I visited a service company that loads scrap and quarry stone for other firms and builds its own field equipment. They need an electro-hydraulic orange peel grab with its own power unit, because their cranes offer only a hook and an electric cable. They will build 40 a year and repair them in the yard with a welding set and catalogue spares. Each should cost them under €38,000 to make.

**What it must do**
- Take 2.7 m³ and carry 5 t of lumpy material. Long pieces may stick out, and fines are swept up afterwards.
- Weigh no more than 5 t with its oil, as the cranes lift 10 t.
- Open until its tips stand on a circle of at least 3.0 m. Shut, it must pass through a 2.6 m round opening.
- Measure no more than 3.6 m from the hook to the lowest tip, at any opening.
- Close within 15 s and open within 10 s, once a minute through a shift.
- Press with at least 25 kN at every tip, at any opening. On an uneven pile each tine must find its own hold.
- Keep its load when the power fails. Nobody is allowed under it.
- Live outdoors in rain and dust, with its electrics to IP54, while scrap falls on it and knocks against it.

**What the crane gives**
- The hook needs a ring with 120 mm clear width and bar no thicker than 50 mm.
- The supply is 400 V, three-phase, 50 Hz, enough for a motor of 37 kW at 40% duty.
- The cable has four 80 A cores and four pilot cores. Its reel pulls with up to 1 kN.
- The cabinet can reverse the phases. It expects an "open" contact, a "closed" contact and a trip loop.

The designer's answer:

**What hangs on the hook**

I allow 4.5 t for the grab with its oil. With 5 t of load, 9.5 t × 9.81 = 93 kN hangs on the suspension. The harder case for the tines is the bite: 25 kN at a tip about 1.47 m from its hinge needs 37 kN m at that hinge.

**One cylinder for each tine**

A single central cylinder would tie the tines together, so one stone could hold them all open. With a 250 mm lever it would need 7 × 37 / 0.25 = 1,036 kN, or a 245 mm bore at 220 bar, in the place where the motor should stand. I give each tine its own cylinder and feed all of them from two common ring lines. Pressure is then equal everywhere, and each tine stops where it meets resistance.

| Tines | Result |
|---|---|
| Six | Blades about 850 mm wide for the same gaps; 1.8 times the bending where the blade leaves its spine |
| **Seven** | Blades about 670 mm wide; 13.1 s to close |
| Eight | 22.0 l of oil to close; 15.0 s, with nothing in hand |

Full shells would hold fines, which nobody asks for, and would trap long pieces. I use half-closed tines: a broad blade on a narrow spine.

**Reach and bite**

The hinge is at radius 565 mm. The cylinder hangs from a pin 1,160 mm higher and pushes on a lever of 515 mm. Between 911 and 1,459 mm of pin distance the tine turns 66.6°. The cylinder's arm about the hinge is 496 mm when open and 369 mm when shut, so the shut position decides the bore.

- 80 mm bore: 5,027 mm² × 22 MPa = 110 kN, and 110 × 0.369 / 1.473 = 28 kN at the tip.
- 70 mm bore: 85 kN, and only 21 kN at the tip. It fails.
- 50 mm rod: taken as a plain strut 1,459 mm long, it buckles at 299 kN, 2.7 times the push. A 40 mm rod would buckle at 122 kN, which is too close.

The angle between lever and blade decides what the shut grab holds. With the blades 4° further in I estimate only 2.4 m³, and six degrees of opening add 0.5 m³. So I set blades and backs 4° outward: 2.4 + 0.5 × 4 / 6 = 2.7 m³. The tips are 322 mm long to reach back to the middle; with 225 mm they would leave a hole of 0.5 m.

**Oil, motor and brake**

Closing takes 7 × 5,027 mm² × 548 mm = 19.3 l. A 63 cm³ pump at 1,470 rpm gives about 88 l/min, so closing takes 13.1 s. Opening takes 11.8 l and 8.0 s. A 45 cm³ pump would need 18 s to close.

At 220 bar the pump needs 63 cm³ × 22 MPa / 2π / 0.93 = 237 N m. The motor gives 195 N m continuously and 240 N m at 40% duty. It runs 21 s in each minute, or 35%.

A motor that always runs, with a solenoid valve, needs another pilot core. The two end signals, the trip loop and their common wire already use all four. So the motor reverses, as the cabinet allows. Suction valves make up the oil that the rod sides do not return, and surplus goes through a filter to the tank. Piloted check valves hold the tines when the motor stops.

**Tank, frame and shield in one drum**

Motor, bell housing and pump are at least 660 + 204 + 112 = 976 mm long, and the upper drum is 930 mm inside. They cannot lie across it, so they stand upright with the pump in the oil. The tank is the lower drum. Its 40 mm floor is also the roof over the load and has no holes.

The pull runs from link and shackle through the lifting lug and lid into twenty M16 bolts, 4.7 kN each on average. Guards of bent strip stand over the cylinders.

**Tines that a welder can rebuild**

Cast tines would need patterns and could not be patched as easily. For the cost aim and for yard repair I weld them from cut plate: two 20 mm sides, a 15 mm back and a blade and tip of wear steel. The hinge carries about 130 kN on two bronze bushes, 26 MPa on their bores. The pins of tines and cylinders are hardened and greased through the head.

**Pieces, materials and processes**

Forty a year does not pay for dies or patterns. Shapes are therefore mostly flat outlines, plain rolls and bends, and turned sections.

| Pieces | Material | Process and what it asks |
|---|---|---|
| Drums, floor, flange, lid, brackets, lugs | S355 | Cut, rolled, welded; bores and sealing faces finished after welding |
| Base plate | S355 | Plasma cut and milled; nothing welded to it, so it stays flat |
| Tine sides, backs, doublers, gussets | S355 | Laser cut, rolled where curved |
| Pocket plates, guards | S235 | Laser cut, bent where needed |
| Blades, tips | Wear steel 450 HB | Cut, then rolled or milled; preheated for welding |
| Pins | 42CrMo4 | Turned, induction hardened, ground |
| Hinge bushes | Phosphor bronze | Turned, bonded in |
| Upper lug bushes | 16MnCr5 | Turned, case hardened, ground, pressed in |
| Barrels | S355 | Drawn tube, turned and ground inside |
| Rods, rod eyes, cap nuts | C45 | Turned; rods hardened, ground and chromed |
| Rod guides, pistons | Cast iron | Turned from continuously cast bar |

Motor, pump, coupling, bell housing, valves, filter, seals, rod-eye bearings, hoses, shackle and link are bought.

**Hoses and leads**

Fourteen DN10 hoses run from the ring lines to the cylinders. The rod side's hose ends high on the barrel, and a steel pipe carries the oil down from there. Five DN19 hoses stay inside the body. An eye on the flange takes the cable's pull above the socket. One heavy lead with a thermostat pair goes to the motor, and thin leads go to two pressure switches and the level switch.

**Building it and opening it up**

1. Weld the lower drum and its deck ring, and mill the ring before the upper drum closes over it. Then weld on the rest and bore the hinge and lug seats.
2. Weld and line-bore the tines, and bond in their bushes.
3. Pin the tines, then the cylinders. The open stops are already in place, each welded at a trial fit where its own tine lay.
4. Build the power unit on its base plate at the bench and lower it in whole.
5. Connect hoses and leads, bolt the lid on, hang shackle and link, fill and bleed.

For service the lid comes off and the power unit lifts out the same way. The filter element comes out through an opening in the wall.

**Check against the brief**

| Target | Verdict |
|---|---|
| 2.7 m³ | Not yet shown: the estimate is 2.7 m³ when fully shut, with little in hand; to be measured in the model, then tested with a real fill. If it falls short, the blades must go further out |
| 5 t payload | To be tested by proof load |
| 5 t own mass | Met by estimate: 4.28 t + 0.22 t of oil = 4.5 t; to be weighed |
| Tips on 3.0 m, open | Met: 3.4 m |
| 2.6 m opening, shut | Met: 2.46 m |
| 3.6 m, hook to tip | Met: 3.28 m at the longest point of the swing |
| 15 s and 10 s | Met: 13.1 s and 8.0 s |
| One cycle a minute | To be tested: there is no oil cooler, and the motor starts twice a minute. The oil's heat balance and the motor's permitted starts must be worked out first |
| 25 kN at each tip | Not yet shown: 27.7 kN just short of fully shut, before friction. Seals and pins may take 2.7 kN at most; their friction is still to be calculated |
| Each tine finds its hold | Met by the common ring lines |
| Load held without power | Held by the check valves; leakage to be tested |
| Hook ring | Met: 135 mm clear, 45 mm bar |
| 37 kW at 40% duty | Rating and duty fit, but 237 of 240 N m at full pressure assumes a pump efficiency of 93%. The maker must confirm it; below 92% the pump must be smaller |
| Cable's cores and 1 kN pull | Met: socket with 4 × 80 A and 4 × 16 A contacts; 1,000 × 35 / (30 × 12² / 6) = 49 MPa at the eye's foot when pulled sideways, against a yield of 355 MPa |
| IP54 | Motor is IP55 and socket IP65; complete wiring to be tested |
| Knocks from scrap | To be tested |
| €38,000 | Not costed; parts and hours are to be priced before release. Plate work, one motor and pump, and no special tooling serve it |

**Weak spots**

The model does not yet include one change due before release: it lacks the check valves on the barrels.

- There are no hose-burst valves. A burst between the check valves and the cylinders can release all the tines, so the ban on people below is essential. Before release each barrel must get its own pilot-operated check valve, fixed straight to its piston-side port; the seven valves add to the cost. Still to be worked out are the pilot line from each rod side, and room for valve and hose beside the guard.
- The pressure switches sense pressure, not position. A jammed tine can read as "closed". This stays open: the buyer has yet to say whether that signal may mean "gripping". If not, each tine needs an end switch.
- Shut tips leave a hole of about 0.3 m, and the blades leave gaps of about 0.26 m at their widest part and 0.3 m below it. Smaller lumps can drop out, so I must ask the buyer for the smallest size; it may call for wider blades and longer tips.
- Each full closing ends with the piston on its guide, so guide and cap nut take 110 kN every time. That puts 68 MPa on the barrel's thread relief, 92 mm outside and 80 mm inside; its fatigue life must be calculated before release.

design.py (build123d, millimetres) builds the pieces and their assembly, and ends with product, the parts list, where each made piece names the folder of its shop programs. Its other words: bodies: what moves as one, the first standing still; joins: how the copies of a body hold; joints: a tree, each at 0 in the pose drawn; stops: copies that meet at the end of a range; loops: pins that close a linkage; cables: drawn only; order: each copy with the way it comes from, and how far; show: about six seconds of the product at work; stands: false if it is held, hung or bolted down; mounted: what a wall, door or bench holds; digs: goes into the ground; carries: the load of its use; yearly: how many are made in a year; spec: the ratings, loads, sizes and flows of such a product; drives: what moves each axis; tools: tool points with their payload. Part 1 of 3:

FILE: design.py
"""Electro-hydraulic orange peel grab with seven semi-closed tines, 2.7 m3, drawn nearly closed."""
import math

from build123d import *
from build123d.topology import SkipClean


# ---------------------------------------------------------------- axes
TINES, FRONT = 7, -90                       # the first tine points to -y
PITCH = 360 / TINES
HINGE_R, HINGE_Z = 565, 1450
TOP_R, TOP_Z = 545, 2610                    # the cylinder's upper pin
ROD_PIN = (488, -163)                       # from the hinge, outward and up
STROKE, STOP_RESERVE = 550, 2               # stroke that is left when the open tine meets its stop bar

# ---------------------------------------------------------------- body
FLOOR_D, FLOOR_T, FLOOR_Z = 945, 40, 1355   # the tines press their load against it with up to 250 kN
WAIST_BORE, WAIST_T, WAIST_Z = 880, 20, 2025  # the drums butt on this ring, so neither has to fit the other
UPPER_D, UPPER_T, UPPER_H = 960, 15, 650
LOWER_D, LOWER_T = 936, 15
WELD_GAP = 0.15
LID_D, LID_T, FLANGE_T = 1000, 30, 40
FLANGE_BORE = 860
LID_BOLTS, LID_PCD, LID_TAP = 20, 940, 25
LOWER_Z, UPPER_Z = FLOOR_Z + FLOOR_T, WAIST_Z + WAIST_T
LOWER_H, FLANGE_Z = WAIST_Z - LOWER_Z, UPPER_Z + UPPER_H
LID_Z = FLANGE_Z + FLANGE_T
DRUM_SEAM = FRONT + 3 * PITCH               # both seams lie behind a rear cylinder
DECK_D, DECK_BORE, DECK_T, DECK_Z = 796, 690, 38, 1877
DECK_ORING, DECK_GROOVE = (710, 7), (9.5, 5.6)  # bore and cord; width and depth
LEDGES, LEDGE_BORE, LEDGE_T, LEDGE_AZ = 4, 750, 20, 45  # the deck ring stands on these segments
POST_W, POST_T = 50, 15                     # under each of their joints
LEDGE_Z = DECK_Z - LEDGE_T
WEEP_D, WEEP_UP = 12, 8                     # rain leaves the gutter round the deck, and the tines, by these holes
SIGHT_AZ, SIGHT_Z, DRAIN_Z = 90, 1820, LOWER_Z + 25  # both sit in the wall, sheltered between two hinge brackets
WINDOW_D, WINDOW_WALL, WINDOW_AZ, WINDOW_Z = 127, 12.5, -76, 2388
HATCH_D, HATCH_WALL, HATCH_AZ, HATCH_Z = 194, 12.5, 90, 2370
COLLAR_L, COLLAR_OUT = 50, 28
ELBOW_D, ELBOW_HOLE, ELBOW_WALL, ELBOW_BEND, ELBOW_LEG, ELBOW_AZ, ELBOW_Z = 42.4, 42.5, 3.2, 32, 18, -65, 2625
SOCKET_AZ, SOCKET_Z = FRONT + 4.5 * PITCH, 2610
PAD_D, PAD_T, PAD_PCD, PAD_R = 125, 30, 92, 462
PAD_EARTH, PAD_GLANDS = (0, -42), ((-25, 0), (25, 0))
GLAND_D, GLAND_PITCH, GLAND_STUD, GLAND_FLATS, GLAND_L = 32, 1.5, 10, 36, 30
SOCKET_BOX, SOCKET_CORNER, SOCKET_COVER = (160, 110, 70), 18, (72, 28)
SOCKET_MOUTH, SOCKET_ROOM, SOCKET_GASKET_T, SOCKET_SQUEEZE = (84, 34), 50, 2.5, 0.5
MOTOR_LEAD_D, LEAD_D, LEAD_PITCH = 24, 7, 10
CABLE_EYE_T, CABLE_EYE_R, CABLE_EYE_HOLE, CABLE_EYE_OUT, CABLE_EYE_FOOT = 12, 25, 24, 35, 30
LIFT_T, LIFT_BASE, LIFT_R, LIFT_H, LIFT_AZ = 60, 520, 78, 65, 53
LIFT_BOSS_D, LIFT_BOSS_L, LIFT_HOLE = 80, 68, 53  # for a 25 t shackle
VENT_R, VENT_AZ, VENT_D, VENT_WALL, VENT_H = 335, 175, 114.3, 10, 55
VENT_PORTS, VENT_PORT_D, VENT_PORT_Z = 8, 22, 27
HOOD_D, HOOD_H, HOOD_SKIRT, HOOD_FLAT, HOOD_RECESS_D, HOOD_RECESS = 170, 42, 14, 40, 150, 15
LID_EARTH = (-250, 220)
CLIP_R, CLIP_AZ, CLIP_BORE, CLIP_REACH, CLIP_W, CLIP_T = 450, (SOCKET_AZ + PITCH, SOCKET_AZ + 2 * PITCH), 15, 19, 15, 1.5  # lead clips under the top flange
BLIND = {8: (14, 17), 10: (19, 23), 12: (20, 23), 16: (20, 23)}  # tapped and drilled depth of blind holes

# ---------------------------------------------------------------- brackets, lugs and guards
BRACKET_T, BRACKET_Y, BRACKET_R = 30, 102, 118
BRACKET_TOP, BRACKET_FRONT, BRACKET_KNEE, BRACKET_CORNER = 520, -15, 370, 45   # from the hinge
BRACKET_FLARE = 35                          # where the hollow front edge meets the round boss, degrees
STOP_W, STOP_T, STOP_FROM = 90, 40, 35
LUG_T, LUG_R, LUG_DOWN, LUG_SEAT = 50, 50, 62, 60
LUG_BUSH_TIGHT = 0.05
RIB_T, RIB_L, RIB_TAPER, RIB_TOE = 30, 400, 150, 6  # inside the drum, behind each lug
STRIP_W, STRIP_T, STRIP_Y, STRIP_BEND = 65, 10, 80, 12
GUARD_CORNER, GUARD_L, GUARD_LEAN, GUARD_LEGS = (645, 2590), 730, 30, 16
GUARD_ARM = 120                             # beyond it the upper leg runs level, to meet the drum square
CROSS_W, CROSS_T, CROSS_AT = 65, 8, (115, 665)
GUARD_SCREW_Y = 118

# ---------------------------------------------------------------- ring lines and ports
RING_R, RING_D, RING_WALL = 505, 30, 4
RINGS = {"upper": dict(z=2200, branch=9, rise=75),     # branch: degrees beside each tine; rise: of the ports
         "lower": dict(z=2110, branch=-8, rise=55)}
FEED_AZ, FEED_FLAT, FEED_PORT_Z, FEED_HOLE = FRONT + 2.5 * PITCH, 24, 42, 50  # each ring is fed from inside, through a hole in the drum
CLAMP_T, CLAMP_RIM = 10, 12
PORT = dict(thread=18, pitch=1.5, stud=12, d=26, body=28, cone=4, hole=12, spigot=6, bore=8, hexagon=24, nut=10, ferrule=23, sleeve=30, hose=17,
            swivel=16, neck=14)
MAIN = dict(thread=27, pitch=2, stud=16, d=38, body=36, cone=5, hole=20, spigot=8, bore=14, hexagon=36, nut=12, ferrule=36, sleeve=42, hose=30,
            swivel=32, neck=22)
FEED = dict(MAIN, d=62, cone=14, body=42)
END_ANGLE = 45                              # of the angled hose ends
HEAD_END_TURN, RING_END_TURNS = 90, (0, 180)    # each is swivelled toward its hose: on the barrel; on the upper and the lower ring
MAIN_END_TURNS = (130, 135, 180, -170, -105)    # ports A, B and T, upper and lower feed

# ---------------------------------------------------------------- tine: in its own plane, from the hinge
SPINE_W, SIDE_T, ROOT_R = 150, 20, 90
TOP_EDGE = -21.5                            # heading of the edge from the hinge to the rod pin's corner
BACK_T, BACK_CENTRE, BACK_R, BACK_FROM, BACK_TO = 15, (120, -706), 620, 17, -75
BLADE_T, BLADE_CENTRE, BLADE_R, BLADE_FROM, BLADE_TO = 15, (45, -711), 480, 50, -55
BLADE_START = 150                           # along the blade, from the hinge
BLADE_WAIST, BLADE_WIDEST, BLADE_SHOULDER = (190, 160), (600, 355), (930, 295)   # corners of the leaf: along it, half width
BLADE_ROOT_W, BLADE_END_W, BLADE_ROUNDS = 260, 160, (500, 450, 1500)
POCKET_T, POCKET_BEND, POCKET_L, POCKET_DEEP, POCKET_FROM = 10, 12, 215, 200, 20
BACK_WEEP_D, BACK_WEEP, POCKET_WEEP = 18, 25, 130  # weep holes, from each strip's far end
GUSSET_T, GUSSET_H, GUSSET_SLOPE, GUSSET_AT = 8, 90, 24, -17
GUSSET_RIDGE, GUSSET_FLAT, GUSSET_WING = (100, 36), 15, (550, 31)   # radius and angle of its three rolled zones
DOUBLER_T, DOUBLER_R, DOUBLER_END, DOUBLER_END_R = 20, 82, (200, -80), 40
TIP_T, TIP_W, TIP_L, TIP_NOSE_T, TIP_NOSE_R = 80, 146, 322, 18, 30
TIP_CHEEK, TIP_CHEEK_R = (237, 66), 180
HUB_D, HUB_L, HUB_SEAT = 105, 194, 72
BUSH_L, BUSH_COLLAR_D, BUSH_COLLAR_T, GLUE_GAP = 45, 95, 4, 0.05
GREASE_GROOVE_W, GREASE_GROOVE_H = 5, 1.5
BOSS_D, BOSS_Y, BOSS_L = 76, 28.5, 51.5

# ---------------------------------------------------------------- pins: bore, head, grip, collar, cross pin, grease hole from the head, and its bore
PIN_PLAY, PIN_HEAD_T, PIN_LEAD, PIN_RELIEF, PIN_END, COLLAR_PLAY = 0.1, 10, 3, 2, 11, 0.5
PIN_FLOAT = 3                               # under each head, for the scatter of a welded fork's width
EAR_T, EAR_Y, EAR_R, EAR_FOOT = 20, 26, 52, 60
HINGE_PIN = dict(d=60, head=90, grip=2 * (BRACKET_Y + BRACKET_T) + PIN_FLOAT, collar=(80, 24), cross=(10, 80), grease=86, way=8)
ROD_END_PIN = dict(d=50, head=75, grip=2 * (BOSS_Y + BOSS_L) + PIN_FLOAT, collar=(70, 20), cross=(8, 70), grease=BOSS_Y + BOSS_L + PIN_FLOAT, way=5)
TOP_PIN = dict(ROD_END_PIN, grip=2 * (EAR_Y + EAR_T) + PIN_FLOAT, grease=EAR_Y + EAR_T + PIN_FLOAT)
NIPPLE_D, NIPPLE_PITCH, NIPPLE_STUD, NIPPLE_TAP, GREASE_PAST = 12, 1.5, 7, 10, 5  # the nipple's hole runs on past the grease way

# ---------------------------------------------------------------- cylinder 80/50 x 550: along its axis, from the upper pin
BORE, BARREL_D, BARREL_L, ROD_D = 80, 95, 680, 50
CAP_AT, CAP_D, CAP_T, CAP_SPIGOT = 60, 108, 20, 8
CAP_SEAT_D, CAP_SEAT_BORE, CAP_SEAT_L, CAP_RECESS, CAP_WAY = 68, 52, 27, 29, 10  # the piston bottoms on this ring, with its nut clear inside
BARREL_AT, BARREL_BEVEL = CAP_AT + CAP_T, 6  # bevelled to weld through the wall, on the cap's spigot as backing
FINE, RELIEF_W, RELIEF_H = 2, 4, 1.5        # pitch and thread reliefs of the cylinder
BARREL_THREAD, SLIDE_PLAY = 24, 0.1
HEAD_PORT_AT, HEAD_PORT_TURN, ROD_PORT_AT = 97, 65, 705
PIPE_D, PIPE_WALL, PIPE_BEND, PIPE_LEG, PIPE_TOP = 12, 1.5, 20, 18, 195
PORT_BLOCK_W, PORT_BLOCK_T, PORT_BLOCK_RIM = 44, 40, 17
PIPE_SOCKET_D, PIPE_SOCKET, PORT_BLOCK_WAY = 12.2, 8, 24
STAY_AT, STAY_W = CAP_AT + 2, 25
GUIDE_NOSE_D, GUIDE_NOSE, GUIDE_BODY, GUIDE_COLLAR_D, GUIDE_COLLAR, GUIDE_NECK_D, GUIDE_NECK = 68, 21, 38, 91, 14, 70, 16
GUIDE_ORING_AT, GUIDE_ORING, GUIDE_GROOVE_D, GUIDE_ORING_ROOM = 34, (73, 4), 73.6, 4.8
BACKUP_T = 1.5                              # a back-up ring shuts the gap behind that O-ring, on the side away from the oil
BACKUP_SCARF, BACKUP_CUT = 30, 0.3          # its cut: degrees to its face, and width
GUIDE_GROOVE_W = GUIDE_ORING_ROOM + BACKUP_T
ROD_SEAL_AT, ROD_SEAL_D, SEAL_W, WIPER_AT, WIPER_D, WIPER_W, SEAL_FLOAT = 56, 60, 8.5, 82, 58, 5, 0.5
WIPER_MOUTH, WIPER_H = 55.5, 8              # housing ISO 6195 type A for a 50 rod
NUT_D, NUT_L, NUT_HOLES, NUT_HOLE_D, NUT_HOLE_DEEP = 112, 50, 4, 6, 6
NUT_RELIEF_D, NUT_RELIEF_W, NUT_RELIEF_FLANK = 96, 6, 30
STOP_ROUND = 3                              # in the corners of guide and cap nut, which stop the piston at every closing
PISTON_L, PISTON_BORE, PISTON_GROOVE_D, PISTON_LAND = 36, 30, 68, 5
PISTON_ORING, PISTON_RING_D, PISTON_RING_W = (30, 3), 34.8, 3.6
TAIL_D, TAIL_L, LOCK_NUT = 27, 27, (41, 24)
ROD_OUT, STUD_D, STUD_L = 19, 36, 40
ROD_FLATS, ROD_FLATS_L = 46, 15             # for a spanner; they never reach the wiper
EYE_D, EYE_W, EYE_NECK_D, EYE_REACH, EYE_FLAT_FROM = 125, 50, 60, 100, 42
EYE_ROUND = 8                               # blends the neck into the ring
BEARING_D, BEARING_W, BEARING_INNER_W, BEARING_BALL = 90, 36, 56, 80  # ISO 12240-1 series G, 50 mm
BEARING_SEAT = BEARING_D - 0.02             # N7, a light press fit; circlips hold the race both ways
CIRCLIP_D, CIRCLIP_BACK, CIRCLIP_END, CIRCLIP_T, CIRCLIP_GROOVE_W = 93.5, 7.6, 3.4, 3, 3.15  # DIN 472 for a 90 bore
EDGE = 1                                    # lead-in chamfers

# ---------------------------------------------------------------- power unit
BASE_T, BASE_BORE, BASE_BOLTS, BASE_PCD = 36, 302, 16, 760
BASE_LAND_D, BASE_LAND, PORT_SPOT_D = 680, 2, 46  # the underside is faced only where it seals
BELL_ORING, BELL_GROOVE = (315, 5), (6.8, 4)
UNIT_AZ = FRONT + 0.5 * PITCH               # the unit's x axis, toward the control block
MOTOR_FLANGE_D, MOTOR_FLANGE_T, MOTOR_SPIGOT, MOTOR_PCD, MOTOR_SHAFT = 400, 18, (300, 5), 350, (55, 110)  # IEC 200L, flange FF350
MOTOR_D, MOTOR_L, MOTOR_NECK, MOTOR_COWL, MOTOR_FINS = 390, 660, (280, 75), 170, 36
MOTOR_STUD_L, MOTOR_STUD_IN = 80, 17
MOTOR_BOX, MOTOR_BOX_Z, MOTOR_BOX_AZ = (100, 200, 200), 230, SOCKET_AZ - UNIT_AZ
BELL_H, BELL_FLANGE_T, BELL_PILOT, BELL_WALL, BELL_FOOT_D, BELL_FOOT_T = 204, 20, 20, 12, 200, 26  # VDMA 24561, size 400
PUMP_SPIGOT, PUMP_PCD, PUMP_FLANGE, PUMP_SHAFT = (125, 9), 160, (150, 18), (30, 66)  # ISO 3019-2, 125 B4
PUMP_D, PUMP_L, PUMP_BEND, PUMP_HEAD = 120, 90, 25, (110, 136, 90)
PUMP_PORT_D, PUMP_PORT_BOLTS, PUMP_PORT_TAP = 25, (27.8, 57.2), 24  # SAE flange 1 inch, ISO 6162-2
VALVE_BLOCK, VALVE_WAY, VALVE_PORT_Z = (70, 90, 70), 32, 25
SUCTION_BORE, SUCTION_BODY, STRAINER = 40, (64, 60), (86, 110)  # 93 l/min pass at 1.2 m/s
COUPLING_D, COUPLING_HUB, COUPLING_GAP, COUPLING_JAWS, COUPLING_CORE = 105, 56, 28, 4, 58
MOTOR_KEY, PUMP_KEY = (16, 10, 50), (8, 7, 50)   # DIN 6885
BLOCK_R, BLOCK, BLOCK_BOLTS, BLOCK_PORT_Y = 290, (110, 200, 105), (84, 174), 75
FILTER_R, FILTER_AZ, FILTER_TURN, FILTER_HOLE, FILTER_BOLTS = 290, HATCH_AZ - UNIT_AZ, 160, 86, 116  # its element comes out by the hatch
FILLER_R, FILLER_AZ, FILLER_D = 305, FILTER_AZ + 23, 36
LEVEL_AZ, LEVEL_STEM, LEVEL_FLOAT = MOTOR_BOX_AZ + 35, 350, 30  # the float lies above the strainers, and stays under the oil when the grab leans on a pile

# ---------------------------------------------------------------- suspension
SHACKLE_D, SHACKLE_JAW, SHACKLE_INSIDE, SHACKLE_EYE, SHACKLE_BOLT = 45, 74, 149, 106, 50
SHACKLE_THREAD, SHACKLE_PITCH, SHACKLE_END, SHACKLE_FLATS, SHACKLE_NUT = 48, 5, 56, 75, 38
SPLIT_HOLE, SPLIT_FROM_END = 10, 12         # through the bolt, behind its nut
SPLIT_D, SPLIT_L, SPLIT_EYE = 9.5, 80, 19   # split pin ISO 1234 10 x 80
SPLIT_STRAIGHT, SPLIT_SPREAD = 45, 60       # it is driven home, and each leg is bent over the hole's rim
LINK_D, LINK_INSIDE = 45, (250, 135)

# ISO 4017 heads (across flats, height), ISO 7089 and DIN 25201 washers for M16 (bore, outside, thickness), coarse pitches and clearance holes
HEX = {8: (13, 5.3), 12: (18, 7.5), 16: (24, 10)}
WASHER, WEDGE_WASHER = (17, 30, 3), (17, 25.4, 3.4)
COARSE = {8: 1.25, 10: 1.5, 12: 1.75, 16: 2}
CLEAR = {8: 9, 10: 11, 12: 13.5, 16: 17.5}
TOOTHED_WASHER, EARTH_LUG_T = (8.4, 15, 0.8), 1.5   # DIN 6798 A
SINK_D = 17.92                              # ISO 10642 M8


# ================================================================ sizes worked out from those above
def sin(degrees):
    return math.sin(math.radians(degrees))


def cos(degrees):
    return math.cos(math.radians(degrees))


def tan(degrees):
    return math.tan(math.radians(degrees))


def polar(length, degrees):
    return Vector(length * cos(degrees), length * sin(degrees))


def heading(v):
    return math.degrees(math.atan2(v.Y, v.X))


def crossing(a, a_way, b, b_way):
    """Where the line through a with heading a_way meets the one through b."""
    return a + polar((b - a).dot(polar(1, b_way + 90)) / sin(a_way - b_way), a_way)


def touching(point, radius, side):
    """Where a line from point touches a circle about the origin; side 1 is anticlockwise from the point."""
    return polar(radius, heading(point) + side * math.degrees(math.acos(radius / point.length)))


def boss_length(size):
    return size["spigot"] + size["cone"] + size["body"]


def port_depths(size):
    return size["stud"] + 1.5 * size["pitch"], size["stud"] + 3.5 * size["pitch"]


TOP_PIN_AT = Vector(TOP_R - HINGE_R, TOP_Z - HINGE_Z)
LEVER = Vector(ROD_PIN)
DRAWN_L = (LEVER - TOP_PIN_AT).length
LEAN = heading(LEVER - TOP_PIN_AT) + 90
GUIDE_L = GUIDE_NOSE + GUIDE_BODY + GUIDE_COLLAR + GUIDE_NECK
GUIDE_AT = BARREL_AT + BARREL_L - GUIDE_NOSE - GUIDE_BODY
ROD_L = TAIL_L + PISTON_L + STROKE + GUIDE_L + ROD_OUT      # to the eye's shoulder
SHORTEST = BARREL_AT + CAP_SPIGOT + CAP_SEAT_L - TAIL_L + ROD_L + EYE_REACH
ROD_AT = DRAWN_L - EYE_REACH - ROD_L
NUT_FLOOR = NUT_L - GUIDE_NECK
NUT_THREAD = NUT_FLOOR - NUT_RELIEF_W - (NUT_RELIEF_D - BARREL_D) / 2 / tan(NUT_RELIEF_FLANK)
PIPE_X = BORE / 2 + 1 + PIPE_LEG + PIPE_BEND
PIPE_RUN = ROD_PORT_AT - PIPE_TOP - PORT_BLOCK_T / 2 + PIPE_SOCKET
STAY_T, STAY_L = PIPE_X - PORT_BLOCK_RIM - CAP_D / 2, PIPE_TOP + PORT_BLOCK_T / 4 - STAY_AT


def tine_angle(length):
    """How far the tine is opened from the drawn pose when the cylinder's pins are that far apart."""
    between = math.acos((TOP_PIN_AT.length ** 2 + LEVER.length ** 2 - length ** 2) / (2 * TOP_PIN_AT.length * LEVER.length))
    return heading(TOP_PIN_AT) - math.degrees(between) - heading(LEVER)


OPEN = tine_angle(SHORTEST + STOP_RESERVE)
TRAVEL = [SHORTEST + STOP_RESERVE - DRAWN_L, SHORTEST + STROKE - DRAWN_L]

# The tine's edges. A strip is (start, heading, steps): straights, and bends (inner radius, angle) with its metal on the right.
TOP_START = polar(ROOT_R, TOP_EDGE + 90)
BACK_ARC = [Vector(BACK_CENTRE) + polar(BACK_R, a) for a in (BACK_FROM, (BACK_FROM + BACK_TO) / 2, BACK_TO)]
BLADE_ARC = [Vector(BLADE_CENTRE) + polar(BLADE_R, a) for a in (BLADE_FROM, (BLADE_FROM + BLADE_TO) / 2, BLADE_TO)]
APEX = crossing(TOP_START, TOP_EDGE, BACK_ARC[0], BACK_FROM - 90)
BLADE_LEAD = BLADE_ARC[0].dot(polar(1, BLADE_FROM - 90)) - BLADE_START
BLADE_ROOT = BLADE_ARC[0] - polar(BLADE_LEAD, BLADE_FROM - 90)
BLADE_FACE = BLADE_ARC[2] - polar(BLADE_T, BLADE_TO)
TIP_CROWN = crossing(BLADE_FACE, BLADE_TO - 90, BACK_ARC[2] - polar(TIP_T, BACK_TO), BACK_TO - 90)
TIP_ROOT = TIP_CROWN + polar(TIP_T, BACK_TO)
BLADE_STRIP = (BLADE_ROOT, BLADE_FROM - 90, [BLADE_LEAD, (BLADE_R - BLADE_T, BLADE_TO - BLADE_FROM), (TIP_CROWN - BLADE_FACE).length])
BLADE_L = BLADE_LEAD + (BLADE_R - BLADE_T / 2) * math.radians(BLADE_FROM - BLADE_TO) + BLADE_STRIP[2][2]
BACK_ROOT = APEX + polar(POCKET_L - POCKET_T, BACK_FROM - 90)
BACK_STRIP = (BACK_ROOT, BACK_FROM - 90, [(BACK_ARC[0] - BACK_ROOT).length, (BACK_R - BACK_T, BACK_TO - BACK_FROM), (TIP_ROOT - BACK_ARC[2]).length])
POCKET_FOOT = APEX + polar(POCKET_L, BACK_FROM - 90) - polar(POCKET_DEEP, BACK_FROM)
POCKET_BROW = crossing(TOP_START, TOP_EDGE, POCKET_FOOT, BACK_FROM - 90)
POCKET_TURN = TOP_EDGE - BACK_FROM + 90
POCKET_SETBACK = (POCKET_BEND + POCKET_T) * tan(POCKET_TURN / 2)
POCKET_STRIP = (TOP_START + polar(POCKET_FROM, TOP_EDGE), TOP_EDGE,
                [(POCKET_BROW - TOP_START).length - POCKET_FROM - POCKET_SETBACK, (POCKET_BEND, -POCKET_TURN),
                 (POCKET_FOOT - POCKET_BROW).length - POCKET_SETBACK - POCKET_BEND, (POCKET_BEND, 90), POCKET_DEEP - BACK_T - POCKET_BEND])
GUSSET_PLANE = Plane((BLADE_R + GUSSET_H, 0, SPINE_W / 2), x_dir=(cos(GUSSET_SLOPE), 0, sin(GUSSET_SLOPE)), z_dir=(-sin(GUSSET_SLOPE), 0, cos(GUSSET_SLOPE)))

# The guard strip runs from the upper drum round three bends to the hinge bracket.
GUARD_TURNS = (90 + GUARD_LEGS - GUARD_LEAN, 90 - GUARD_LEGS + GUARD_LEAN)
GUARD_SETBACK = [(STRIP_BEND + STRIP_T) * tan(turn / 2) for turn in GUARD_TURNS]
GUARD_ELBOW = Vector(GUARD_CORNER) + polar(GUARD_L, GUARD_LEAN - 90)
GUARD_KNEE, KNEE_SETBACK = polar(-GUARD_ARM, GUARD_LEGS), STRIP_BEND * tan(GUARD_LEGS / 2)
GUARD_REACH = [GUARD_CORNER[0] + GUARD_KNEE.X - math.sqrt((UPPER_D / 2) ** 2 - (STRIP_Y + k * STRIP_W / 2) ** 2) for k in range(3)]
GUARD_FOOT = (GUARD_ELBOW.X - STRIP_T * sin(GUARD_LEGS) - HINGE_R - BRACKET_FRONT) / cos(GUARD_LEGS)
GUARD_STRIP = (GUARD_KNEE - Vector(GUARD_REACH[2], 0), 0,
               [GUARD_REACH[2] - KNEE_SETBACK, (STRIP_BEND, GUARD_LEGS), GUARD_ARM - KNEE_SETBACK - GUARD_SETBACK[0], (STRIP_BEND, -GUARD_TURNS[0]),
                GUARD_L - sum(GUARD_SETBACK), (STRIP_BEND, -GUARD_TURNS[1]), GUARD_FOOT - GUARD_SETBACK[1]])

BASE_Z = DECK_Z + DECK_T
MOTOR_Z = BASE_Z + BASE_T + BELL_FLANGE_T
PUMP_HEAD_AT = Location((0, 0, -PUMP_L), (0, 180 - PUMP_BEND, 0)) * Pos(0, 0, PUMP_L)
SHACKLE_CROWN, SHACKLE_GRIP = SHACKLE_BOLT / 2 + SHACKLE_INSIDE + SHACKLE_D / 2, SHACKLE_JAW + 2 * SHACKLE_D
FLIP, UPRIGHT = Rot(180, 0, 0), Location(Plane.XZ)
SPLIT_PIN_AT = Location((0, 0, SPLIT_FROM_END - SHACKLE_END - SHACKLE_GRIP), (0, 90, 90))   # in the shackle's bolt, from above
BELOW, ABOVE = (Align.CENTER, Align.CENTER, Align.MAX), (Align.CENTER, Align.CENTER, Align.MIN)


# ================================================================ sketches and cutters that several pieces share
def section(*points):
    """Half the section of a round piece, from (diameter, z) corners, to revolve about Z."""
    with BuildSketch(Plane.XZ) as sketch:
        with BuildLine():
            Polyline([(d / 2, z) for d, z in points], close=True)
        make_face()
    return sketch.sketch


def groove(d0, d1, z, width):
    return section((d0, z), (d1, z), (d1, z + width), (d0, z + width))


def ring_groove(o_ring, size, face):
    """The section of an O-ring's groove in a face that looks up; the ring lies against its outer wall."""
    outside = o_ring[0] + 2 * o_ring[1]
    return groove(outside - 2 * size[0], outside, face - size[1], size[1])


def sleeve(outside, bore, length, edge=EDGE):
    """The section of a ring or bush with all four edges chamfered."""
    return section((bore + 2 * edge, 0), (outside - 2 * edge, 0), (outside, edge), (outside, length - edge),
                   (outside - 2 * edge, length), (bore + 2 * edge, length), (bore, length - edge), (bore, edge))


def rim(part, d, z):
    """The circular edge of a round piece with that diameter and height."""
    return part.edges().sort_by_distance((0, d / 2, z))[0]


def drilled(d, depth):
    """A blind hole from z = 0 downward, with the drill's point."""
    with BuildPart() as hole:
        revolve(section((0, 0), (d, 0), (d, -depth), (0, -depth - d / 2 / tan(59))))
    return hole.part


def tapped(d, pitch, depth, core_depth):
    with BuildPart() as hole:
        add(drilled(round(d - pitch, 1), core_depth))
        Cylinder(d / 2, depth, align=BELOW)
    return hole.part


def blind(d):
    return tapped(d, COARSE[d], *BLIND[d])


def port(size):
    """A tapped port, drilled deeper than its thread."""
    return tapped(size["thread"], size["pitch"], *port_depths(size))


def strip(start, way, steps, thickness):
    """The side view of a bent or rolled strip."""
    with BuildSketch() as sketch:
        with BuildLine():
            left, right = start, start + polar(thickness, way - 90)
            Line(left, right)
            for step in steps:
                if isinstance(step, tuple):
                    radius, turn = step
                    left = JernArc(left, polar(1, way), radius + thickness * (turn < 0), turn) @ 1
                    right = JernArc(right, polar(1, way), radius + thickness * (turn > 0), turn) @ 1
                    way += turn
                else:
                    left, right = (Line(p, p + polar(step, way)) @ 1 for p in (left, right))
            Line(left, right)
        make_face()
    return sketch.sketch


def flat_opening(d, step):
    """Points round the oval in the upper drum's flat plate that, once rolled, just lets a tube of that diameter through."""
    high = d / 2 + WELD_GAP / 2
    wide = (UPPER_D - UPPER_T) / 2 * math.asin(high / (UPPER_D / 2 - UPPER_T))
    return [(wide * cos(a), high * sin(a)) for a in range(0, 360, step)]


def wall_opening(d, azimuth, z):
    """That oval as it lies after rolling."""
    mid = (UPPER_D - UPPER_T) / 2
    with BuildPart() as opening:
        for x in (mid - 40, mid + 20):
            with BuildSketch(Plane.YZ.offset(x)):
                with BuildLine():
                    Spline([(x * math.tan(along / mid), up) for along, up in flat_opening(d, 15)], periodic=True)
                make_face()
        loft(ruled=True)
    return opening.part.moved(Location((0, 0, z - UPPER_Z), (0, 0, azimuth)))


def outward(radius, azimuth, z, rise=0):
    """A place on the body whose z axis points outward and whose y axis points up."""
    return Rot(0, 0, azimuth) * Location(Plane((radius, 0, z), x_dir=(0, 1, 0), z_dir=(cos(rise), 0, sin(rise))))


def circle_of(diameter, count, first=0):
    return [tuple(polar(diameter / 2, first + k * 360 / count))[:2] for k in range(count)]


def ring_ports(ring):
    """Azimuth, rise and size of each port of a ring line: one for each cylinder, and the feed."""
    return [(FRONT + k * PITCH + ring["branch"], ring["rise"], PORT) for k in range(TINES)] + [(FEED_AZ, 90, FEED)]


def end_neck(size):
    """Where the ferrule of an angled hose end begins."""
    radius = 1.5 * size["neck"]
    return Pos(radius * (1 - cos(END_ANGLE)), 0, size["swivel"] + radius * sin(END_ANGLE)) * Rot(0, END_ANGLE, 0)


LID_HOLES, BASE_HOLES = circle_of(LID_PCD, LID_BOLTS), circle_of(BASE_PCD, BASE_BOLTS, 180 / BASE_BOLTS)
MOTOR_HOLES, PUMP_HOLES, PAD_HOLES = circle_of(MOTOR_PCD, 4, 45), circle_of(PUMP_PCD, 4, 45), circle_of(PAD_PCD, 4, 45)
BLOCK_HOLES = [(i * BLOCK_BOLTS[0] / 2, j * BLOCK_BOLTS[1] / 2) for i in (-1, 1) for j in (-1, 1)]
FILTER_AT = Rot(0, 0, FILTER_AZ) * Pos(FILTER_R) * Rot(0, 0, FILTER_TURN)
FILTER_HOLES = [tuple((FILTER_AT * Pos(side * FILTER_BOLTS / 2)).position)[:2] for side in (-1, 1)]
BLOCK_SCREWS, BASE_PORTS = [(BLOCK_R + x, y) for x, y in BLOCK_HOLES], [(BLOCK_R, side * BLOCK_PORT_Y) for side in (-1, 1)]
FILLER_HOLES = [tuple(polar(FILLER_R, azimuth))[:2] for azimuth in (FILLER_AZ, LEVEL_AZ)]   # filler, level switch
VALVE_HOLES = [(i * PUMP_PORT_BOLTS[0] / 2, j * PUMP_PORT_BOLTS[1] / 2) for i in (-1, 1) for j in (-1, 1)]
LEAD_HOLES = [(i * LEAD_PITCH / 2, j * LEAD_PITCH / 2) for j in (1, -1) for i in (-1, 1)]
BELL_TAPS = [Pos(x, y, -BELL_H) * FLIP for x, y in PUMP_HOLES]
PUMP_PORTS = [PUMP_HEAD_AT * Location(Plane((0, side * PUMP_HEAD[1] / 2, PUMP_HEAD[2] / 2), x_dir=(1, 0, 0), z_dir=(0, side, 0))) for side in (-1, 1)]
PUMP_TAPS = [place * Pos(at) for place in PUMP_PORTS for at in VALVE_HOLES]
VALVE_PORT = Location((-VALVE_BLOCK[0] / 2, 0, VALVE_PORT_Z), (0, -90, 0))
FEED_PORT = Location((0, FEED_FLAT, FEED_PORT_Z), (-90, 0, 0))
CAP_WAY_AT = HEAD_PORT_AT - CAP_AT + CAP_WAY / 2
NUT_HOLE_PLACES = [outward(NUT_D / 2, 45 + k * 360 / NUT_HOLES, NUT_L - GUIDE_NECK / 2) for k in range(NUT_HOLES)]
PIPE_PORT = Location((0, -PORT_BLOCK_W / 2, PORT_BLOCK_T / 2), (90, 0, 0))
PISTON_GROOVES = (PISTON_LAND, PISTON_L - PISTON_LAND - SEAL_W)
CLIP_HOLES = [tuple(polar(CLIP_R, azimuth))[:2] for azimuth in CLIP_AZ]
TANK_HOLES = [*[(MAIN["hole"], outward(LOWER_D / 2, SIGHT_AZ, z - LOWER_Z)) for z in (SIGHT_Z, DRAIN_Z)],
              *[(WEEP_D, outward(LOWER_D / 2, FRONT + k * PITCH, DECK_Z + WEEP_UP - LOWER_Z)) for k in (2.5, 4.5)]]
WALL_OPENINGS = [(WINDOW_D, WINDOW_AZ, WINDOW_Z), (HATCH_D, HATCH_AZ, HATCH_Z), (PAD_D, SOCKET_AZ, SOCKET_Z)]
WALL_HOLES = [(d, outward(UPPER_D / 2, azimuth, z - UPPER_Z))
              for d, azimuth, z in ((ELBOW_HOLE, ELBOW_AZ, ELBOW_Z),
                                    *[(FEED_HOLE, FEED_AZ, ring["z"] + RING_D / 2 - FEED["spigot"] + FEED_PORT_Z) for ring in RINGS.values()])]


# ================================================================ body
def make_tank_floor():
    with BuildPart() as floor:
        Cylinder(FLOOR_D / 2, FLOOR_T, align=ABOVE)
    return floor.part


def make_lower_drum():
    with BuildPart() as drum:
        revolve(groove(LOWER_D - 2 * LOWER_T, LOWER_D, 0, LOWER_H))
        for d, place in TANK_HOLES:
            with Locations(place):
                Hole(d / 2, 2 * LOWER_T)  # sight glass, drain, and weep holes in the gutter
    return drum.part


def make_waist_ring():
    with BuildPart() as ring:
        revolve(groove(WAIST_BORE, UPPER_D, 0, WAIST_T))
    return ring.part


def make_upper_drum():
    with BuildPart() as drum:
        revolve(groove(UPPER_D - 2 * UPPER_T, UPPER_D, 0, UPPER_H))
        for opening in WALL_OPENINGS:
            add(wall_opening(*opening), mode=Mode.SUBTRACT)
        for d, place in WALL_HOLES:
            with Locations(place):
                Hole(d / 2, 2 * UPPER_T)
    return drum.part


def make_deck_post():
    with BuildPart() as post:
        Box(POST_W, POST_T, LEDGE_Z - LOWER_Z, align=ABOVE)
    return post.part


def make_deck_ledge():  # each is pushed out against the rolled wall, and the last is trimmed to close the ring; their top is the gutter's floor
    with BuildPart() as ledge:
        with BuildSketch():
            Circle(LOWER_D / 2 - LOWER_T - WELD_GAP)
            Circle(LEDGE_BORE / 2, mode=Mode.SUBTRACT)
            Rectangle(LOWER_D, LOWER_D, align=Align.MIN, mode=Mode.INTERSECT)
        extrude(amount=LEDGE_T)
    return ledge.part


def make_deck_ring():  # faced, grooved and tapped after welding; the tank's joint stands clear above the gutter
    with BuildPart() as deck:
        revolve(groove(DECK_BORE, DECK_D, 0, DECK_T))
        revolve(ring_groove(DECK_ORING, DECK_GROOVE, DECK_T), mode=Mode.SUBTRACT)
        with Locations([(x, y, DECK_T) for x, y in BASE_HOLES]):
            add(blind(12), mode=Mode.SUBTRACT)
    return deck.part


def make_top_flange():
    with BuildPart() as flange:
        revolve(groove(FLANGE_BORE, LID_D, 0, FLANGE_T))
        with Locations([(x, y, FLANGE_T) for x, y in LID_HOLES]):
            add(tapped(16, COARSE[16], LID_TAP, LID_TAP + 5), mode=Mode.SUBTRACT)
        with Locations([Pos(at) * FLIP for at in CLIP_HOLES]):
            add(blind(8), mode=Mode.SUBTRACT)  # for the lead clips
    return flange.part


def make_lid():
    with BuildPart() as lid:
        Cylinder(LID_D / 2, LID_T, align=ABOVE)
        with Locations(LID_HOLES):
            Hole(CLEAR[16] / 2)
        with Locations(polar(VENT_R, VENT_AZ)):
            Hole(VENT_D / 2 - VENT_WALL)
        with Locations(Pos(LID_EARTH) * FLIP):
            add(blind(8), mode=Mode.SUBTRACT)  # earth bolt
    return lid.part


def make_lifting_lug():
    feet = [Vector(side * LIFT_BASE / 2, 10 - LIFT_H) for side in (1, -1)]
    with BuildPart() as lug:
        with BuildSketch():
            with BuildLine():
                right, left = touching(feet[0], LIFT_R, 1), touching(feet[1], LIFT_R, -1)
                Polyline(left, feet[1], (-LIFT_BASE / 2, -LIFT_H), (LIFT_BASE / 2, -LIFT_H), feet[0], right)
                ThreePointArc(right, (0, LIFT_R), left)
            make_face()
        extrude(amount=LIFT_T)
        Hole(LIFT_BOSS_D / 2 + WELD_GAP)
    return lug.part


def make_lifting_boss():  # fills the shackle's jaw
    with BuildPart() as boss:
        revolve(sleeve(LIFT_BOSS_D, LIFT_HOLE, LIFT_BOSS_L))
    return boss.part


def make_vent_stub():
    with BuildPart() as stub:
        revolve(groove(VENT_D - 2 * VENT_WALL, VENT_D, 0, VENT_H))
        with Locations([outward(VENT_D / 2, k * 360 / VENT_PORTS, VENT_PORT_Z) for k in range(VENT_PORTS)]):
            Hole(VENT_PORT_D / 2, 2 * VENT_WALL)
    return stub.part


def make_vent_hood():
    with BuildPart() as hood:
        with BuildSketch(Plane.XZ):
            with BuildLine():
                Polyline((HOOD_FLAT / 2, HOOD_H), (0, HOOD_H), (0, HOOD_RECESS), (HOOD_RECESS_D / 2, HOOD_RECESS), (HOOD_RECESS_D / 2, 0), (HOOD_D / 2, 0), (HOOD_D / 2, HOOD_SKIRT))
                TangentArc((HOOD_FLAT / 2, HOOD_H), (HOOD_D / 2, HOOD_SKIRT), tangent=(1, 0))
            make_face()
        revolve()
    return hood.part


def make_window_collar():
    with BuildPart() as collar:
        revolve(groove(WINDOW_D - 2 * WINDOW_WALL, WINDOW_D, 0, COLLAR_L))
    return collar.part


def make_hatch_collar():
    with BuildPart() as collar:
        revolve(groove(HATCH_D - 2 * HATCH_WALL, HATCH_D, 0, COLLAR_L + 5))
    return collar.part


def make_socket_pad():  # shuts the socket's back: the leads pass by glands, and the screw holes are blind
    with BuildPart() as pad:
        Cylinder(PAD_D / 2, PAD_T, align=ABOVE)
        with Locations(PAD_GLANDS):
            Hole(GLAND_D / 2)
        with Locations(*[Pos(x, y, PAD_T) for x, y in PAD_HOLES], Pos(PAD_EARTH) * FLIP):
            add(blind(8), mode=Mode.SUBTRACT)
    return pad.part


def tapered_eye(radius, reach, foot):
    """A round end at the origin, tapering to a foot at x = reach."""
    feet = [Vector(reach, side * foot / 2) for side in (1, -1)]
    with BuildSketch() as sketch:
        with BuildLine():
            over, under = touching(feet[0], radius, 1), touching(feet[1], radius, -1)
            Polyline(under, feet[1], feet[0], over)
            ThreePointArc(over, (-radius, 0), under)
        make_face()
    return sketch.sketch


def make_cable_eye():  # on the flange's rim, above the socket: it takes the pull of the crane's cable, and a slack loop goes on to the plug
    with BuildPart() as eye:
        extrude(tapered_eye(CABLE_EYE_R, CABLE_EYE_OUT, CABLE_EYE_FOOT), CABLE_EYE_T, dir=(0, 0, 1))
        Hole(CABLE_EYE_HOLE / 2)
    return eye.part


def make_hinge_bracket():
    back = math.sqrt((LOWER_D / 2) ** 2 - BRACKET_Y ** 2) - HINGE_R
    notch = Vector(math.sqrt((FLOOR_D / 2) ** 2 - BRACKET_Y ** 2) - HINGE_R + 1, LOWER_Z - HINGE_Z + EDGE)
    heel = Vector(notch.X, FLOOR_Z - HINGE_Z)
    with BuildPart() as bracket:
        with BuildSketch():
            with BuildLine():
                under, flare = touching(heel, BRACKET_R, 1), polar(BRACKET_R, BRACKET_FLARE)
                Polyline((back, BRACKET_TOP), (back, notch.Y), notch, heel, under)
                ThreePointArc(under, (BRACKET_R, 0), flare)
                TangentArc((BRACKET_FRONT, BRACKET_KNEE), flare, tangent=(0, -1))
                FilletPolyline((BRACKET_FRONT, BRACKET_KNEE), (BRACKET_FRONT, BRACKET_TOP), (back, BRACKET_TOP), radius=BRACKET_CORNER)
            make_face()
        extrude(amount=BRACKET_T, dir=(0, 0, 1))
        Hole(HUB_D / 2 + WELD_GAP)
    return bracket.part


def make_bracket_boss():  # welded in flush
    with BuildPart() as boss:
        revolve(sleeve(HUB_D, HINGE_PIN["d"], BRACKET_T))
    return boss.part


def make_stop_bar():  # laid on its own open tine and welded there; only a blow that bends it and the hinge by half a millimetre bottoms the piston too
    with BuildPart() as bar:
        Box(STOP_W, STOP_T, 2 * BRACKET_Y)
    return bar.part


def make_cylinder_lug():
    back = UPPER_D / 2 - TOP_R
    top, heel = Vector((LID_D - UPPER_D) / 2 + back, FLANGE_Z - TOP_Z), Vector(back, -LUG_DOWN)
    with BuildPart() as lug:
        with BuildSketch():
            with BuildLine():
                over, under = touching(top, LUG_R, -1), touching(heel, LUG_R, 1)
                Polyline(over, top, (back, top.Y), heel, under)
                ThreePointArc(under, (LUG_R, 0), over)
            make_face()
        extrude(amount=LUG_T, dir=(0, 0, 1))
        Hole(LUG_SEAT / 2)
    return lug.part


def make_lug_rib():  # spreads the pull of the lug's heel along the shell; x outward from the wall, y up from the flange
    deep = (UPPER_D - FLANGE_BORE) / 2 - UPPER_T
    with BuildPart() as rib:
        with BuildSketch():
            Polygon((0, 0), (-deep, 0), (-deep, RIB_TAPER - RIB_L), (-RIB_TOE, -RIB_L), (0, -RIB_L), align=None)
        extrude(amount=RIB_T)
    return rib.part


def make_guard_strip_left():
    with BuildPart() as guard:
        extrude(strip(*GUARD_STRIP, STRIP_T), STRIP_W, dir=(0, 0, 1))
        with Locations(Plane.XZ.shift_origin((-GUARD_CORNER[0], 0, -STRIP_Y))):
            Cylinder(UPPER_D / 2, UPPER_H, mode=Mode.SUBTRACT)  # the end is cut to the drum
        with Locations([Plane(polar(at, GUARD_LEAN - 90) + Vector(0, 0, GUARD_SCREW_Y - STRIP_Y), z_dir=polar(1, GUARD_LEAN)) for at in CROSS_AT]):
            Hole(8 / 2, 2 * STRIP_T)
    return guard.part


def make_guard_strip_right():
    left = make_guard_strip_left()
    with BuildPart() as guard:
        add(left)
        mirror(about=Plane.XY, mode=Mode.REPLACE)
    return guard.part


def make_guard_plate():
    with BuildPart() as plate:
        Box(2 * (STRIP_Y + STRIP_W), CROSS_W, CROSS_T, align=ABOVE)
        with Locations([(side * GUARD_SCREW_Y, 0, CROSS_T) for side in (-1, 1)]):
            CounterSinkHole(CLEAR[8] / 2, SINK_D / 2, counter_sink_angle=90)
    return plate.part


def ring_line(ring):
    """A hoop of tube, butt welded beside the drums' seams."""
    end = Plane(polar(RING_R, DRUM_SEAM), x_dir=(0, 0, 1), z_dir=polar(1, DRUM_SEAM + 90))
    outer, inner = (Wire([Edge.make_circle(r, end, a, a + 45) for a in range(0, 360, 45)]) for r in (RING_D / 2, RING_D / 2 - RING_WALL))
    with BuildPart() as line, SkipClean():
        revolve(Face(outer, [inner]), clean=False)
        for azimuth, rise, size in ring_ports(ring):
            with BuildSketch(outward(RING_R, azimuth, 0, rise)):
                Circle(size["hole"] / 2)
            extrude(amount=RING_D, mode=Mode.SUBTRACT, clean=False)
    return line.part


def make_upper_ring_line():  # feeds the piston sides: closes the grab
    return ring_line(RINGS["upper"])


def make_lower_ring_line():  # feeds the rod sides: opens it
    return ring_line(RINGS["lower"])


def make_ring_clamp():
    apart, stand, slot = RINGS["upper"]["z"] - RINGS["lower"]["z"], RING_R - UPPER_D / 2, RING_D + 2 * WELD_GAP
    with BuildPart() as clamp:
        with BuildSketch() as outline:
            with Locations((-stand, apart / 2)):
                Rectangle(stand + slot / 2 + CLAMP_RIM, apart + slot + 2 * CLAMP_RIM, align=(Align.MIN, Align.CENTER))
            fillet(outline.vertices().group_by(Axis.X)[-1], slot / 2)
            with Locations((0, 0), (0, apart)):
                Circle(slot / 2, mode=Mode.SUBTRACT)
                Rectangle(stand, slot, align=(Align.MAX, Align.CENTER), mode=Mode.SUBTRACT)
        extrude(amount=CLAMP_T)
    return clamp.part


def boss_section(size, bore):
    """Its spigot sits in the wall's hole, and its cone is the weld's groove."""
    length, spigot = boss_length(size), size["hole"] - 0.1
    return section((bore, 0), (spigot - EDGE, 0), (spigot, EDGE / 2), (spigot, size["spigot"]), (size["d"], size["spigot"] + size["cone"]),
                   (size["d"], length - EDGE / 2), (size["d"] - EDGE, length), (bore, length))


def weld_boss(size):
    with BuildPart() as boss:
        revolve(boss_section(size, size["bore"]))
        with Locations((0, 0, boss_length(size))):
            add(port(size), mode=Mode.SUBTRACT)
    return boss.part


def make_port_boss():
    return weld_boss(PORT)


def make_tank_boss():  # for sight glass and drain
    return weld_boss(MAIN)


def make_feed_boss():  # stands on a ring line with its port toward the drum, so that the feed hose stays inside
    with BuildPart() as boss:
        revolve(boss_section(FEED, 0))
        split(bisect_by=Plane.XZ.offset(-FEED_FLAT))
        with Locations(FLIP):
            add(drilled(FEED["bore"], FEED_PORT_Z), mode=Mode.SUBTRACT)
        with Locations(FEED_PORT):
            add(port(FEED), mode=Mode.SUBTRACT)
    return boss.part


# ================================================================ tine
def make_side_plate():
    nose = crossing(BLADE_ARC[2], BLADE_TO - 90, TIP_ROOT, BACK_TO)
    with BuildPart() as plate:
        with BuildSketch() as outline:
            with BuildLine():
                under = touching(BLADE_ROOT, ROOT_R, -1)
                Polyline(TOP_START, APEX, BACK_ARC[0])
                ThreePointArc(*BACK_ARC)
                Polyline(BACK_ARC[2], TIP_ROOT, nose, BLADE_ARC[2])
                ThreePointArc(*BLADE_ARC)
                Polyline(BLADE_ARC[0], BLADE_ROOT, under)
                ThreePointArc(under, (-ROOT_R, 0), TOP_START)
            make_face()
            fillet(outline.vertices().sort_by_distance(APEX)[0], 25)
        extrude(amount=SIDE_T, dir=(0, 0, 1))
        Hole(HUB_D / 2 + WELD_GAP)
        with Locations(ROD_PIN):
            Hole(BOSS_D / 2 + WELD_GAP)
    return plate.part


def make_back_strip():
    with BuildPart() as back:
        extrude(strip(*BACK_STRIP, BACK_T), SPINE_W / 2 - SIDE_T, both=True)
        with Locations(Plane(TIP_ROOT - polar(BACK_WEEP, BACK_TO - 90), z_dir=polar(1, BACK_TO))):
            Hole(BACK_WEEP_D / 2, 2 * BACK_T)  # weep hole
    return back.part

def make_pocket_plate():  # closes the spine's box round the rod eye
    with BuildPart() as plate:
        extrude(strip(*POCKET_STRIP, POCKET_T), SPINE_W / 2 - SIDE_T, both=True)
        with Locations(Plane(POCKET_FOOT + polar(POCKET_DEEP - BACK_T - POCKET_WEEP, BACK_FROM), z_dir=polar(1, BACK_FROM + 90))):
            Hole(WEEP_D / 2, 2 * POCKET_T)  # weep hole
    return plate.part


def blade_leaf():
    """The blade before rolling: x along it, y across."""
    corners = [(0, BLADE_ROOT_W / 2), BLADE_WAIST, BLADE_WIDEST, BLADE_SHOULDER, (BLADE_L, BLADE_END_W / 2)]
    with BuildSketch() as leaf:
        with BuildLine():
            Polyline(corners + [(x, -y) for x, y in reversed(corners)], close=True)
        make_face()
        for (x, y), radius in zip(corners[1:], BLADE_ROUNDS):
            fillet([leaf.vertices().sort_by_distance((x, side * y))[0] for side in (-1, 1)], radius)
    return leaf.sketch


def make_blade():
    leaf, mid, stations = blade_leaf().face().outer_wire(), BLADE_R - BLADE_T / 2, 40
    with BuildPart() as blade:
        for k in range(-1, stations + 2):
            along = k * BLADE_L / stations
            inside = min(max(along, 0.01), BLADE_L - 0.01)
            half = max(abs(p.Y) for edge in leaf.edges() for p in edge.intersect(Axis((inside, 0, 0), (0, 1, 0))) or [] if isinstance(p, Vertex))
            half += (along - inside) * ((BLADE_WAIST[1] - BLADE_ROOT_W / 2) / BLADE_WAIST[0] if k < 0 else (BLADE_END_W / 2 - BLADE_SHOULDER[1]) / (BLADE_L - BLADE_SHOULDER[0]))
            angle = min(max(BLADE_FROM - math.degrees((along - BLADE_LEAD) / mid), BLADE_TO), BLADE_FROM)
            centre = Vector(BLADE_CENTRE) + polar(mid, angle) + polar(along - BLADE_LEAD - mid * math.radians(BLADE_FROM - angle), angle - 90)
            with BuildSketch(Plane(centre, x_dir=(0, 0, 1), z_dir=polar(1, angle - 90))):
                Rectangle(2 * half, 2 * BLADE_T)
        loft()
        extrude(strip(*BLADE_STRIP, BLADE_T), BLADE_WIDEST[1], both=True, mode=Mode.INTERSECT)
    return blade.part


def gusset_underside():
    """What shows of a slanted, rounded roof between the spine's side and the blade."""
    with BuildPart() as fill:
        with BuildSketch(GUSSET_PLANE):
            with BuildLine():
                ridge = CenterArc((-GUSSET_RIDGE[0], 0), GUSSET_RIDGE[0], -GUSSET_RIDGE[1] / 2, GUSSET_RIDGE[1])
                ends = []
                for end, side in ((0, -1), (1, 1)):
                    way = ridge % end * side
                    flat = Line(ridge @ end, ridge @ end + way * GUSSET_FLAT)
                    wing = JernArc(flat @ 1, way, GUSSET_WING[0], side * GUSSET_WING[1])
                    ends.append(Line(wing @ 1, wing @ 1 + wing % 1 * 2 * GUSSET_FLAT) @ 1)
                Line(*ends)
            make_face()
        extrude(amount=BLADE_R, both=True)
        Cylinder(BLADE_R, 4 * BLADE_R, rotation=(0, 0, 180), mode=Mode.SUBTRACT)
        split(bisect_by=Plane.XY.offset(SPINE_W / 2))
    return Shell([face for face in fill.faces() if face.normal_at().dot(GUSSET_PLANE.x_dir) > 0.5])


def make_gusset():
    underside = gusset_underside()
    with BuildPart() as gusset:
        add(Solid.thicken(underside, GUSSET_T))
    return gusset.part


def make_doubler():
    end = Vector(DOUBLER_END)
    spread = math.degrees(math.acos((DOUBLER_R - DOUBLER_END_R) / end.length))
    with BuildPart() as doubler:
        with BuildSketch():
            with BuildLine():
                big = [polar(DOUBLER_R, heading(end) + turn) for turn in (spread, 180, -spread)]
                small = [end + polar(DOUBLER_END_R, heading(end) + turn) for turn in (-spread, 0, spread)]
                ThreePointArc(*big)
                Line(big[2], small[0])
                ThreePointArc(*small)
                Line(small[2], big[0])
            make_face()
        extrude(amount=DOUBLER_T, dir=(0, 0, 1))
        Hole(HUB_D / 2 + WELD_GAP)
    return doubler.part


def tip_plan():
    with BuildSketch() as plan:
        with BuildLine():
            nose = Vector(TIP_L - TIP_NOSE_R, 0)
            edge = nose + touching(Vector(TIP_CHEEK) - nose, TIP_NOSE_R, -1)
            FilletPolyline((0, TIP_W / 2), TIP_CHEEK, edge, radius=TIP_CHEEK_R)
            mirror(about=Plane.XZ)
            ThreePointArc(edge, (TIP_L, 0), (edge.X, -edge.Y))
            Line((0, -TIP_W / 2), (0, TIP_W / 2))
        make_face()
    return plan.sketch


def make_tip():
    with BuildPart() as tip:
        extrude(tip_plan(), TIP_T, dir=(0, 0, 1))
        split(bisect_by=Plane((0, 0, TIP_T), z_dir=(TIP_T - TIP_NOSE_T, 0, TIP_L)), keep=Keep.BOTTOM)
    return tip.part


def make_hub():
    with BuildPart() as hub:
        revolve(sleeve(HUB_D, HUB_SEAT, HUB_L))
    return hub.part


def make_rod_boss():
    with BuildPart() as boss:
        revolve(sleeve(BOSS_D, ROD_END_PIN["d"], BOSS_L))
    return boss.part


def make_hinge_bush():
    d, bore = HUB_SEAT - GLUE_GAP, HINGE_PIN["d"]
    with BuildPart() as bush:
        revolve(section((bore + 2 * EDGE, -BUSH_COLLAR_T), (BUSH_COLLAR_D, -BUSH_COLLAR_T), (BUSH_COLLAR_D, 0), (d, 0), (d, BUSH_L - EDGE),
                        (d - 2 * EDGE, BUSH_L), (bore + 2 * EDGE, BUSH_L), (bore, BUSH_L - EDGE), (bore, EDGE - BUSH_COLLAR_T)))
        revolve(groove(bore, bore + 2 * GREASE_GROOVE_H, (BUSH_L - GREASE_GROOVE_W) / 2, GREASE_GROOVE_W), mode=Mode.SUBTRACT)
    return bush.part


def make_lug_bush():  # case-hardened steel, pressed in: 110 kN bear on it with 51 MPa
    with BuildPart() as bush:
        revolve(sleeve(LUG_SEAT + LUG_BUSH_TIGHT, TOP_PIN["d"], LUG_T))
        revolve(groove(TOP_PIN["d"], TOP_PIN["d"] + 2 * GREASE_GROOVE_H, (LUG_T - GREASE_GROOVE_W) / 2, GREASE_GROOVE_W), mode=Mode.SUBTRACT)
    return bush.part


def cross_pin_at(size):
    return size["grip"] + size["collar"][1] / 2


def headed_pin(size):
    d, length = size["d"] - PIN_PLAY, cross_pin_at(size) + size["cross"][0] / 2 + PIN_END
    with BuildPart() as pin:
        revolve(section((0, -PIN_HEAD_T), (size["head"] - 4 * EDGE, -PIN_HEAD_T), (size["head"], 2 * EDGE - PIN_HEAD_T), (size["head"], 0),
                        (d, 0), (d, length - PIN_LEAD), (d - PIN_LEAD, length), (0, length)))
        with Locations((0, 0, PIN_RELIEF / 2)):
            Torus(d / 2, PIN_RELIEF / 2, mode=Mode.SUBTRACT)  # grinding relief
        with Locations(Location((0, 0, -PIN_HEAD_T), (180, 0, 0))):
            add(tapped(NIPPLE_D, NIPPLE_PITCH, NIPPLE_TAP, PIN_HEAD_T + size["grease"] + GREASE_PAST), mode=Mode.SUBTRACT)
        with Locations(Plane.YZ.shift_origin((0, 0, size["grease"]))):
            Cylinder(size["way"] / 2, d, align=ABOVE, mode=Mode.SUBTRACT)  # grease way, deburred from its mouth where it meets the nipple's hole
        with Locations(Plane.XZ.shift_origin((0, 0, cross_pin_at(size)))):
            Hole(size["cross"][0] / 2)
    return pin.part


def pin_collar(size):
    """Welded to the fork. The cross pin goes through it, so the pin can neither slide out nor turn in the steel."""
    outside, length = size["collar"]
    with BuildPart() as collar:
        revolve(sleeve(outside, size["d"] + COLLAR_PLAY, length))
        with Locations(Plane.XZ.shift_origin((0, 0, length / 2))):
            Hole(CLEAR[size["cross"][0]] / 2)
    return collar.part


def make_hinge_collar():
    return pin_collar(HINGE_PIN)


def make_pin_collar():  # at both ends of the cylinder
    return pin_collar(TOP_PIN)


def make_hinge_pin():
    return headed_pin(HINGE_PIN)


def make_rod_pin():
    return headed_pin(ROD_END_PIN)


def make_top_pin():
    return headed_pin(TOP_PIN)


# ================================================================ cylinder
def make_barrel():  # it is welded only at its cap and its two ports, beyond the ends of the seals' track
    with BuildPart() as barrel:
        revolve(section((BORE, 0), (BARREL_D - 2 * BARREL_BEVEL, 0), (BARREL_D, BARREL_BEVEL), (BARREL_D, BARREL_L - RELIEF_H),
                        (BARREL_D - 2 * RELIEF_H, BARREL_L), (BORE + 2 * EDGE, BARREL_L), (BORE, BARREL_L - 3 * EDGE)))
        revolve(groove(BARREL_D - 2 * RELIEF_H, BARREL_D, BARREL_L - BARREL_THREAD - RELIEF_W, RELIEF_W), mode=Mode.SUBTRACT)
        with Locations(outward(BARREL_D / 2, HEAD_PORT_TURN, HEAD_PORT_AT - BARREL_AT), outward(BARREL_D / 2, 0, ROD_PORT_AT - BARREL_AT)):
            Hole(PORT["hole"] / 2, BARREL_D - BORE)
    return barrel.part


def make_barrel_cap():
    d, step = BORE - SLIDE_PLAY, CAP_T + CAP_SPIGOT
    seat = step + CAP_SEAT_L
    with BuildPart() as cap:
        revolve(section((0, 0), (CAP_D - 2 * EDGE, 0), (CAP_D, EDGE), (CAP_D, CAP_T - EDGE), (CAP_D - 2 * EDGE, CAP_T), (d, CAP_T), (d, step - EDGE), (d - 2 * EDGE, step),
                        (CAP_SEAT_D, step), (CAP_SEAT_D, seat - EDGE / 2), (CAP_SEAT_D - EDGE, seat), (CAP_SEAT_BORE + EDGE, seat), (CAP_SEAT_BORE, seat - EDGE / 2),
                        (CAP_SEAT_BORE, seat - CAP_RECESS), (0, seat - CAP_RECESS)))
        with Locations(Plane.XZ.shift_origin((0, 0, CAP_WAY_AT))):
            Hole(CAP_WAY / 2)  # lets the oil in behind the seated piston
    return cap.part
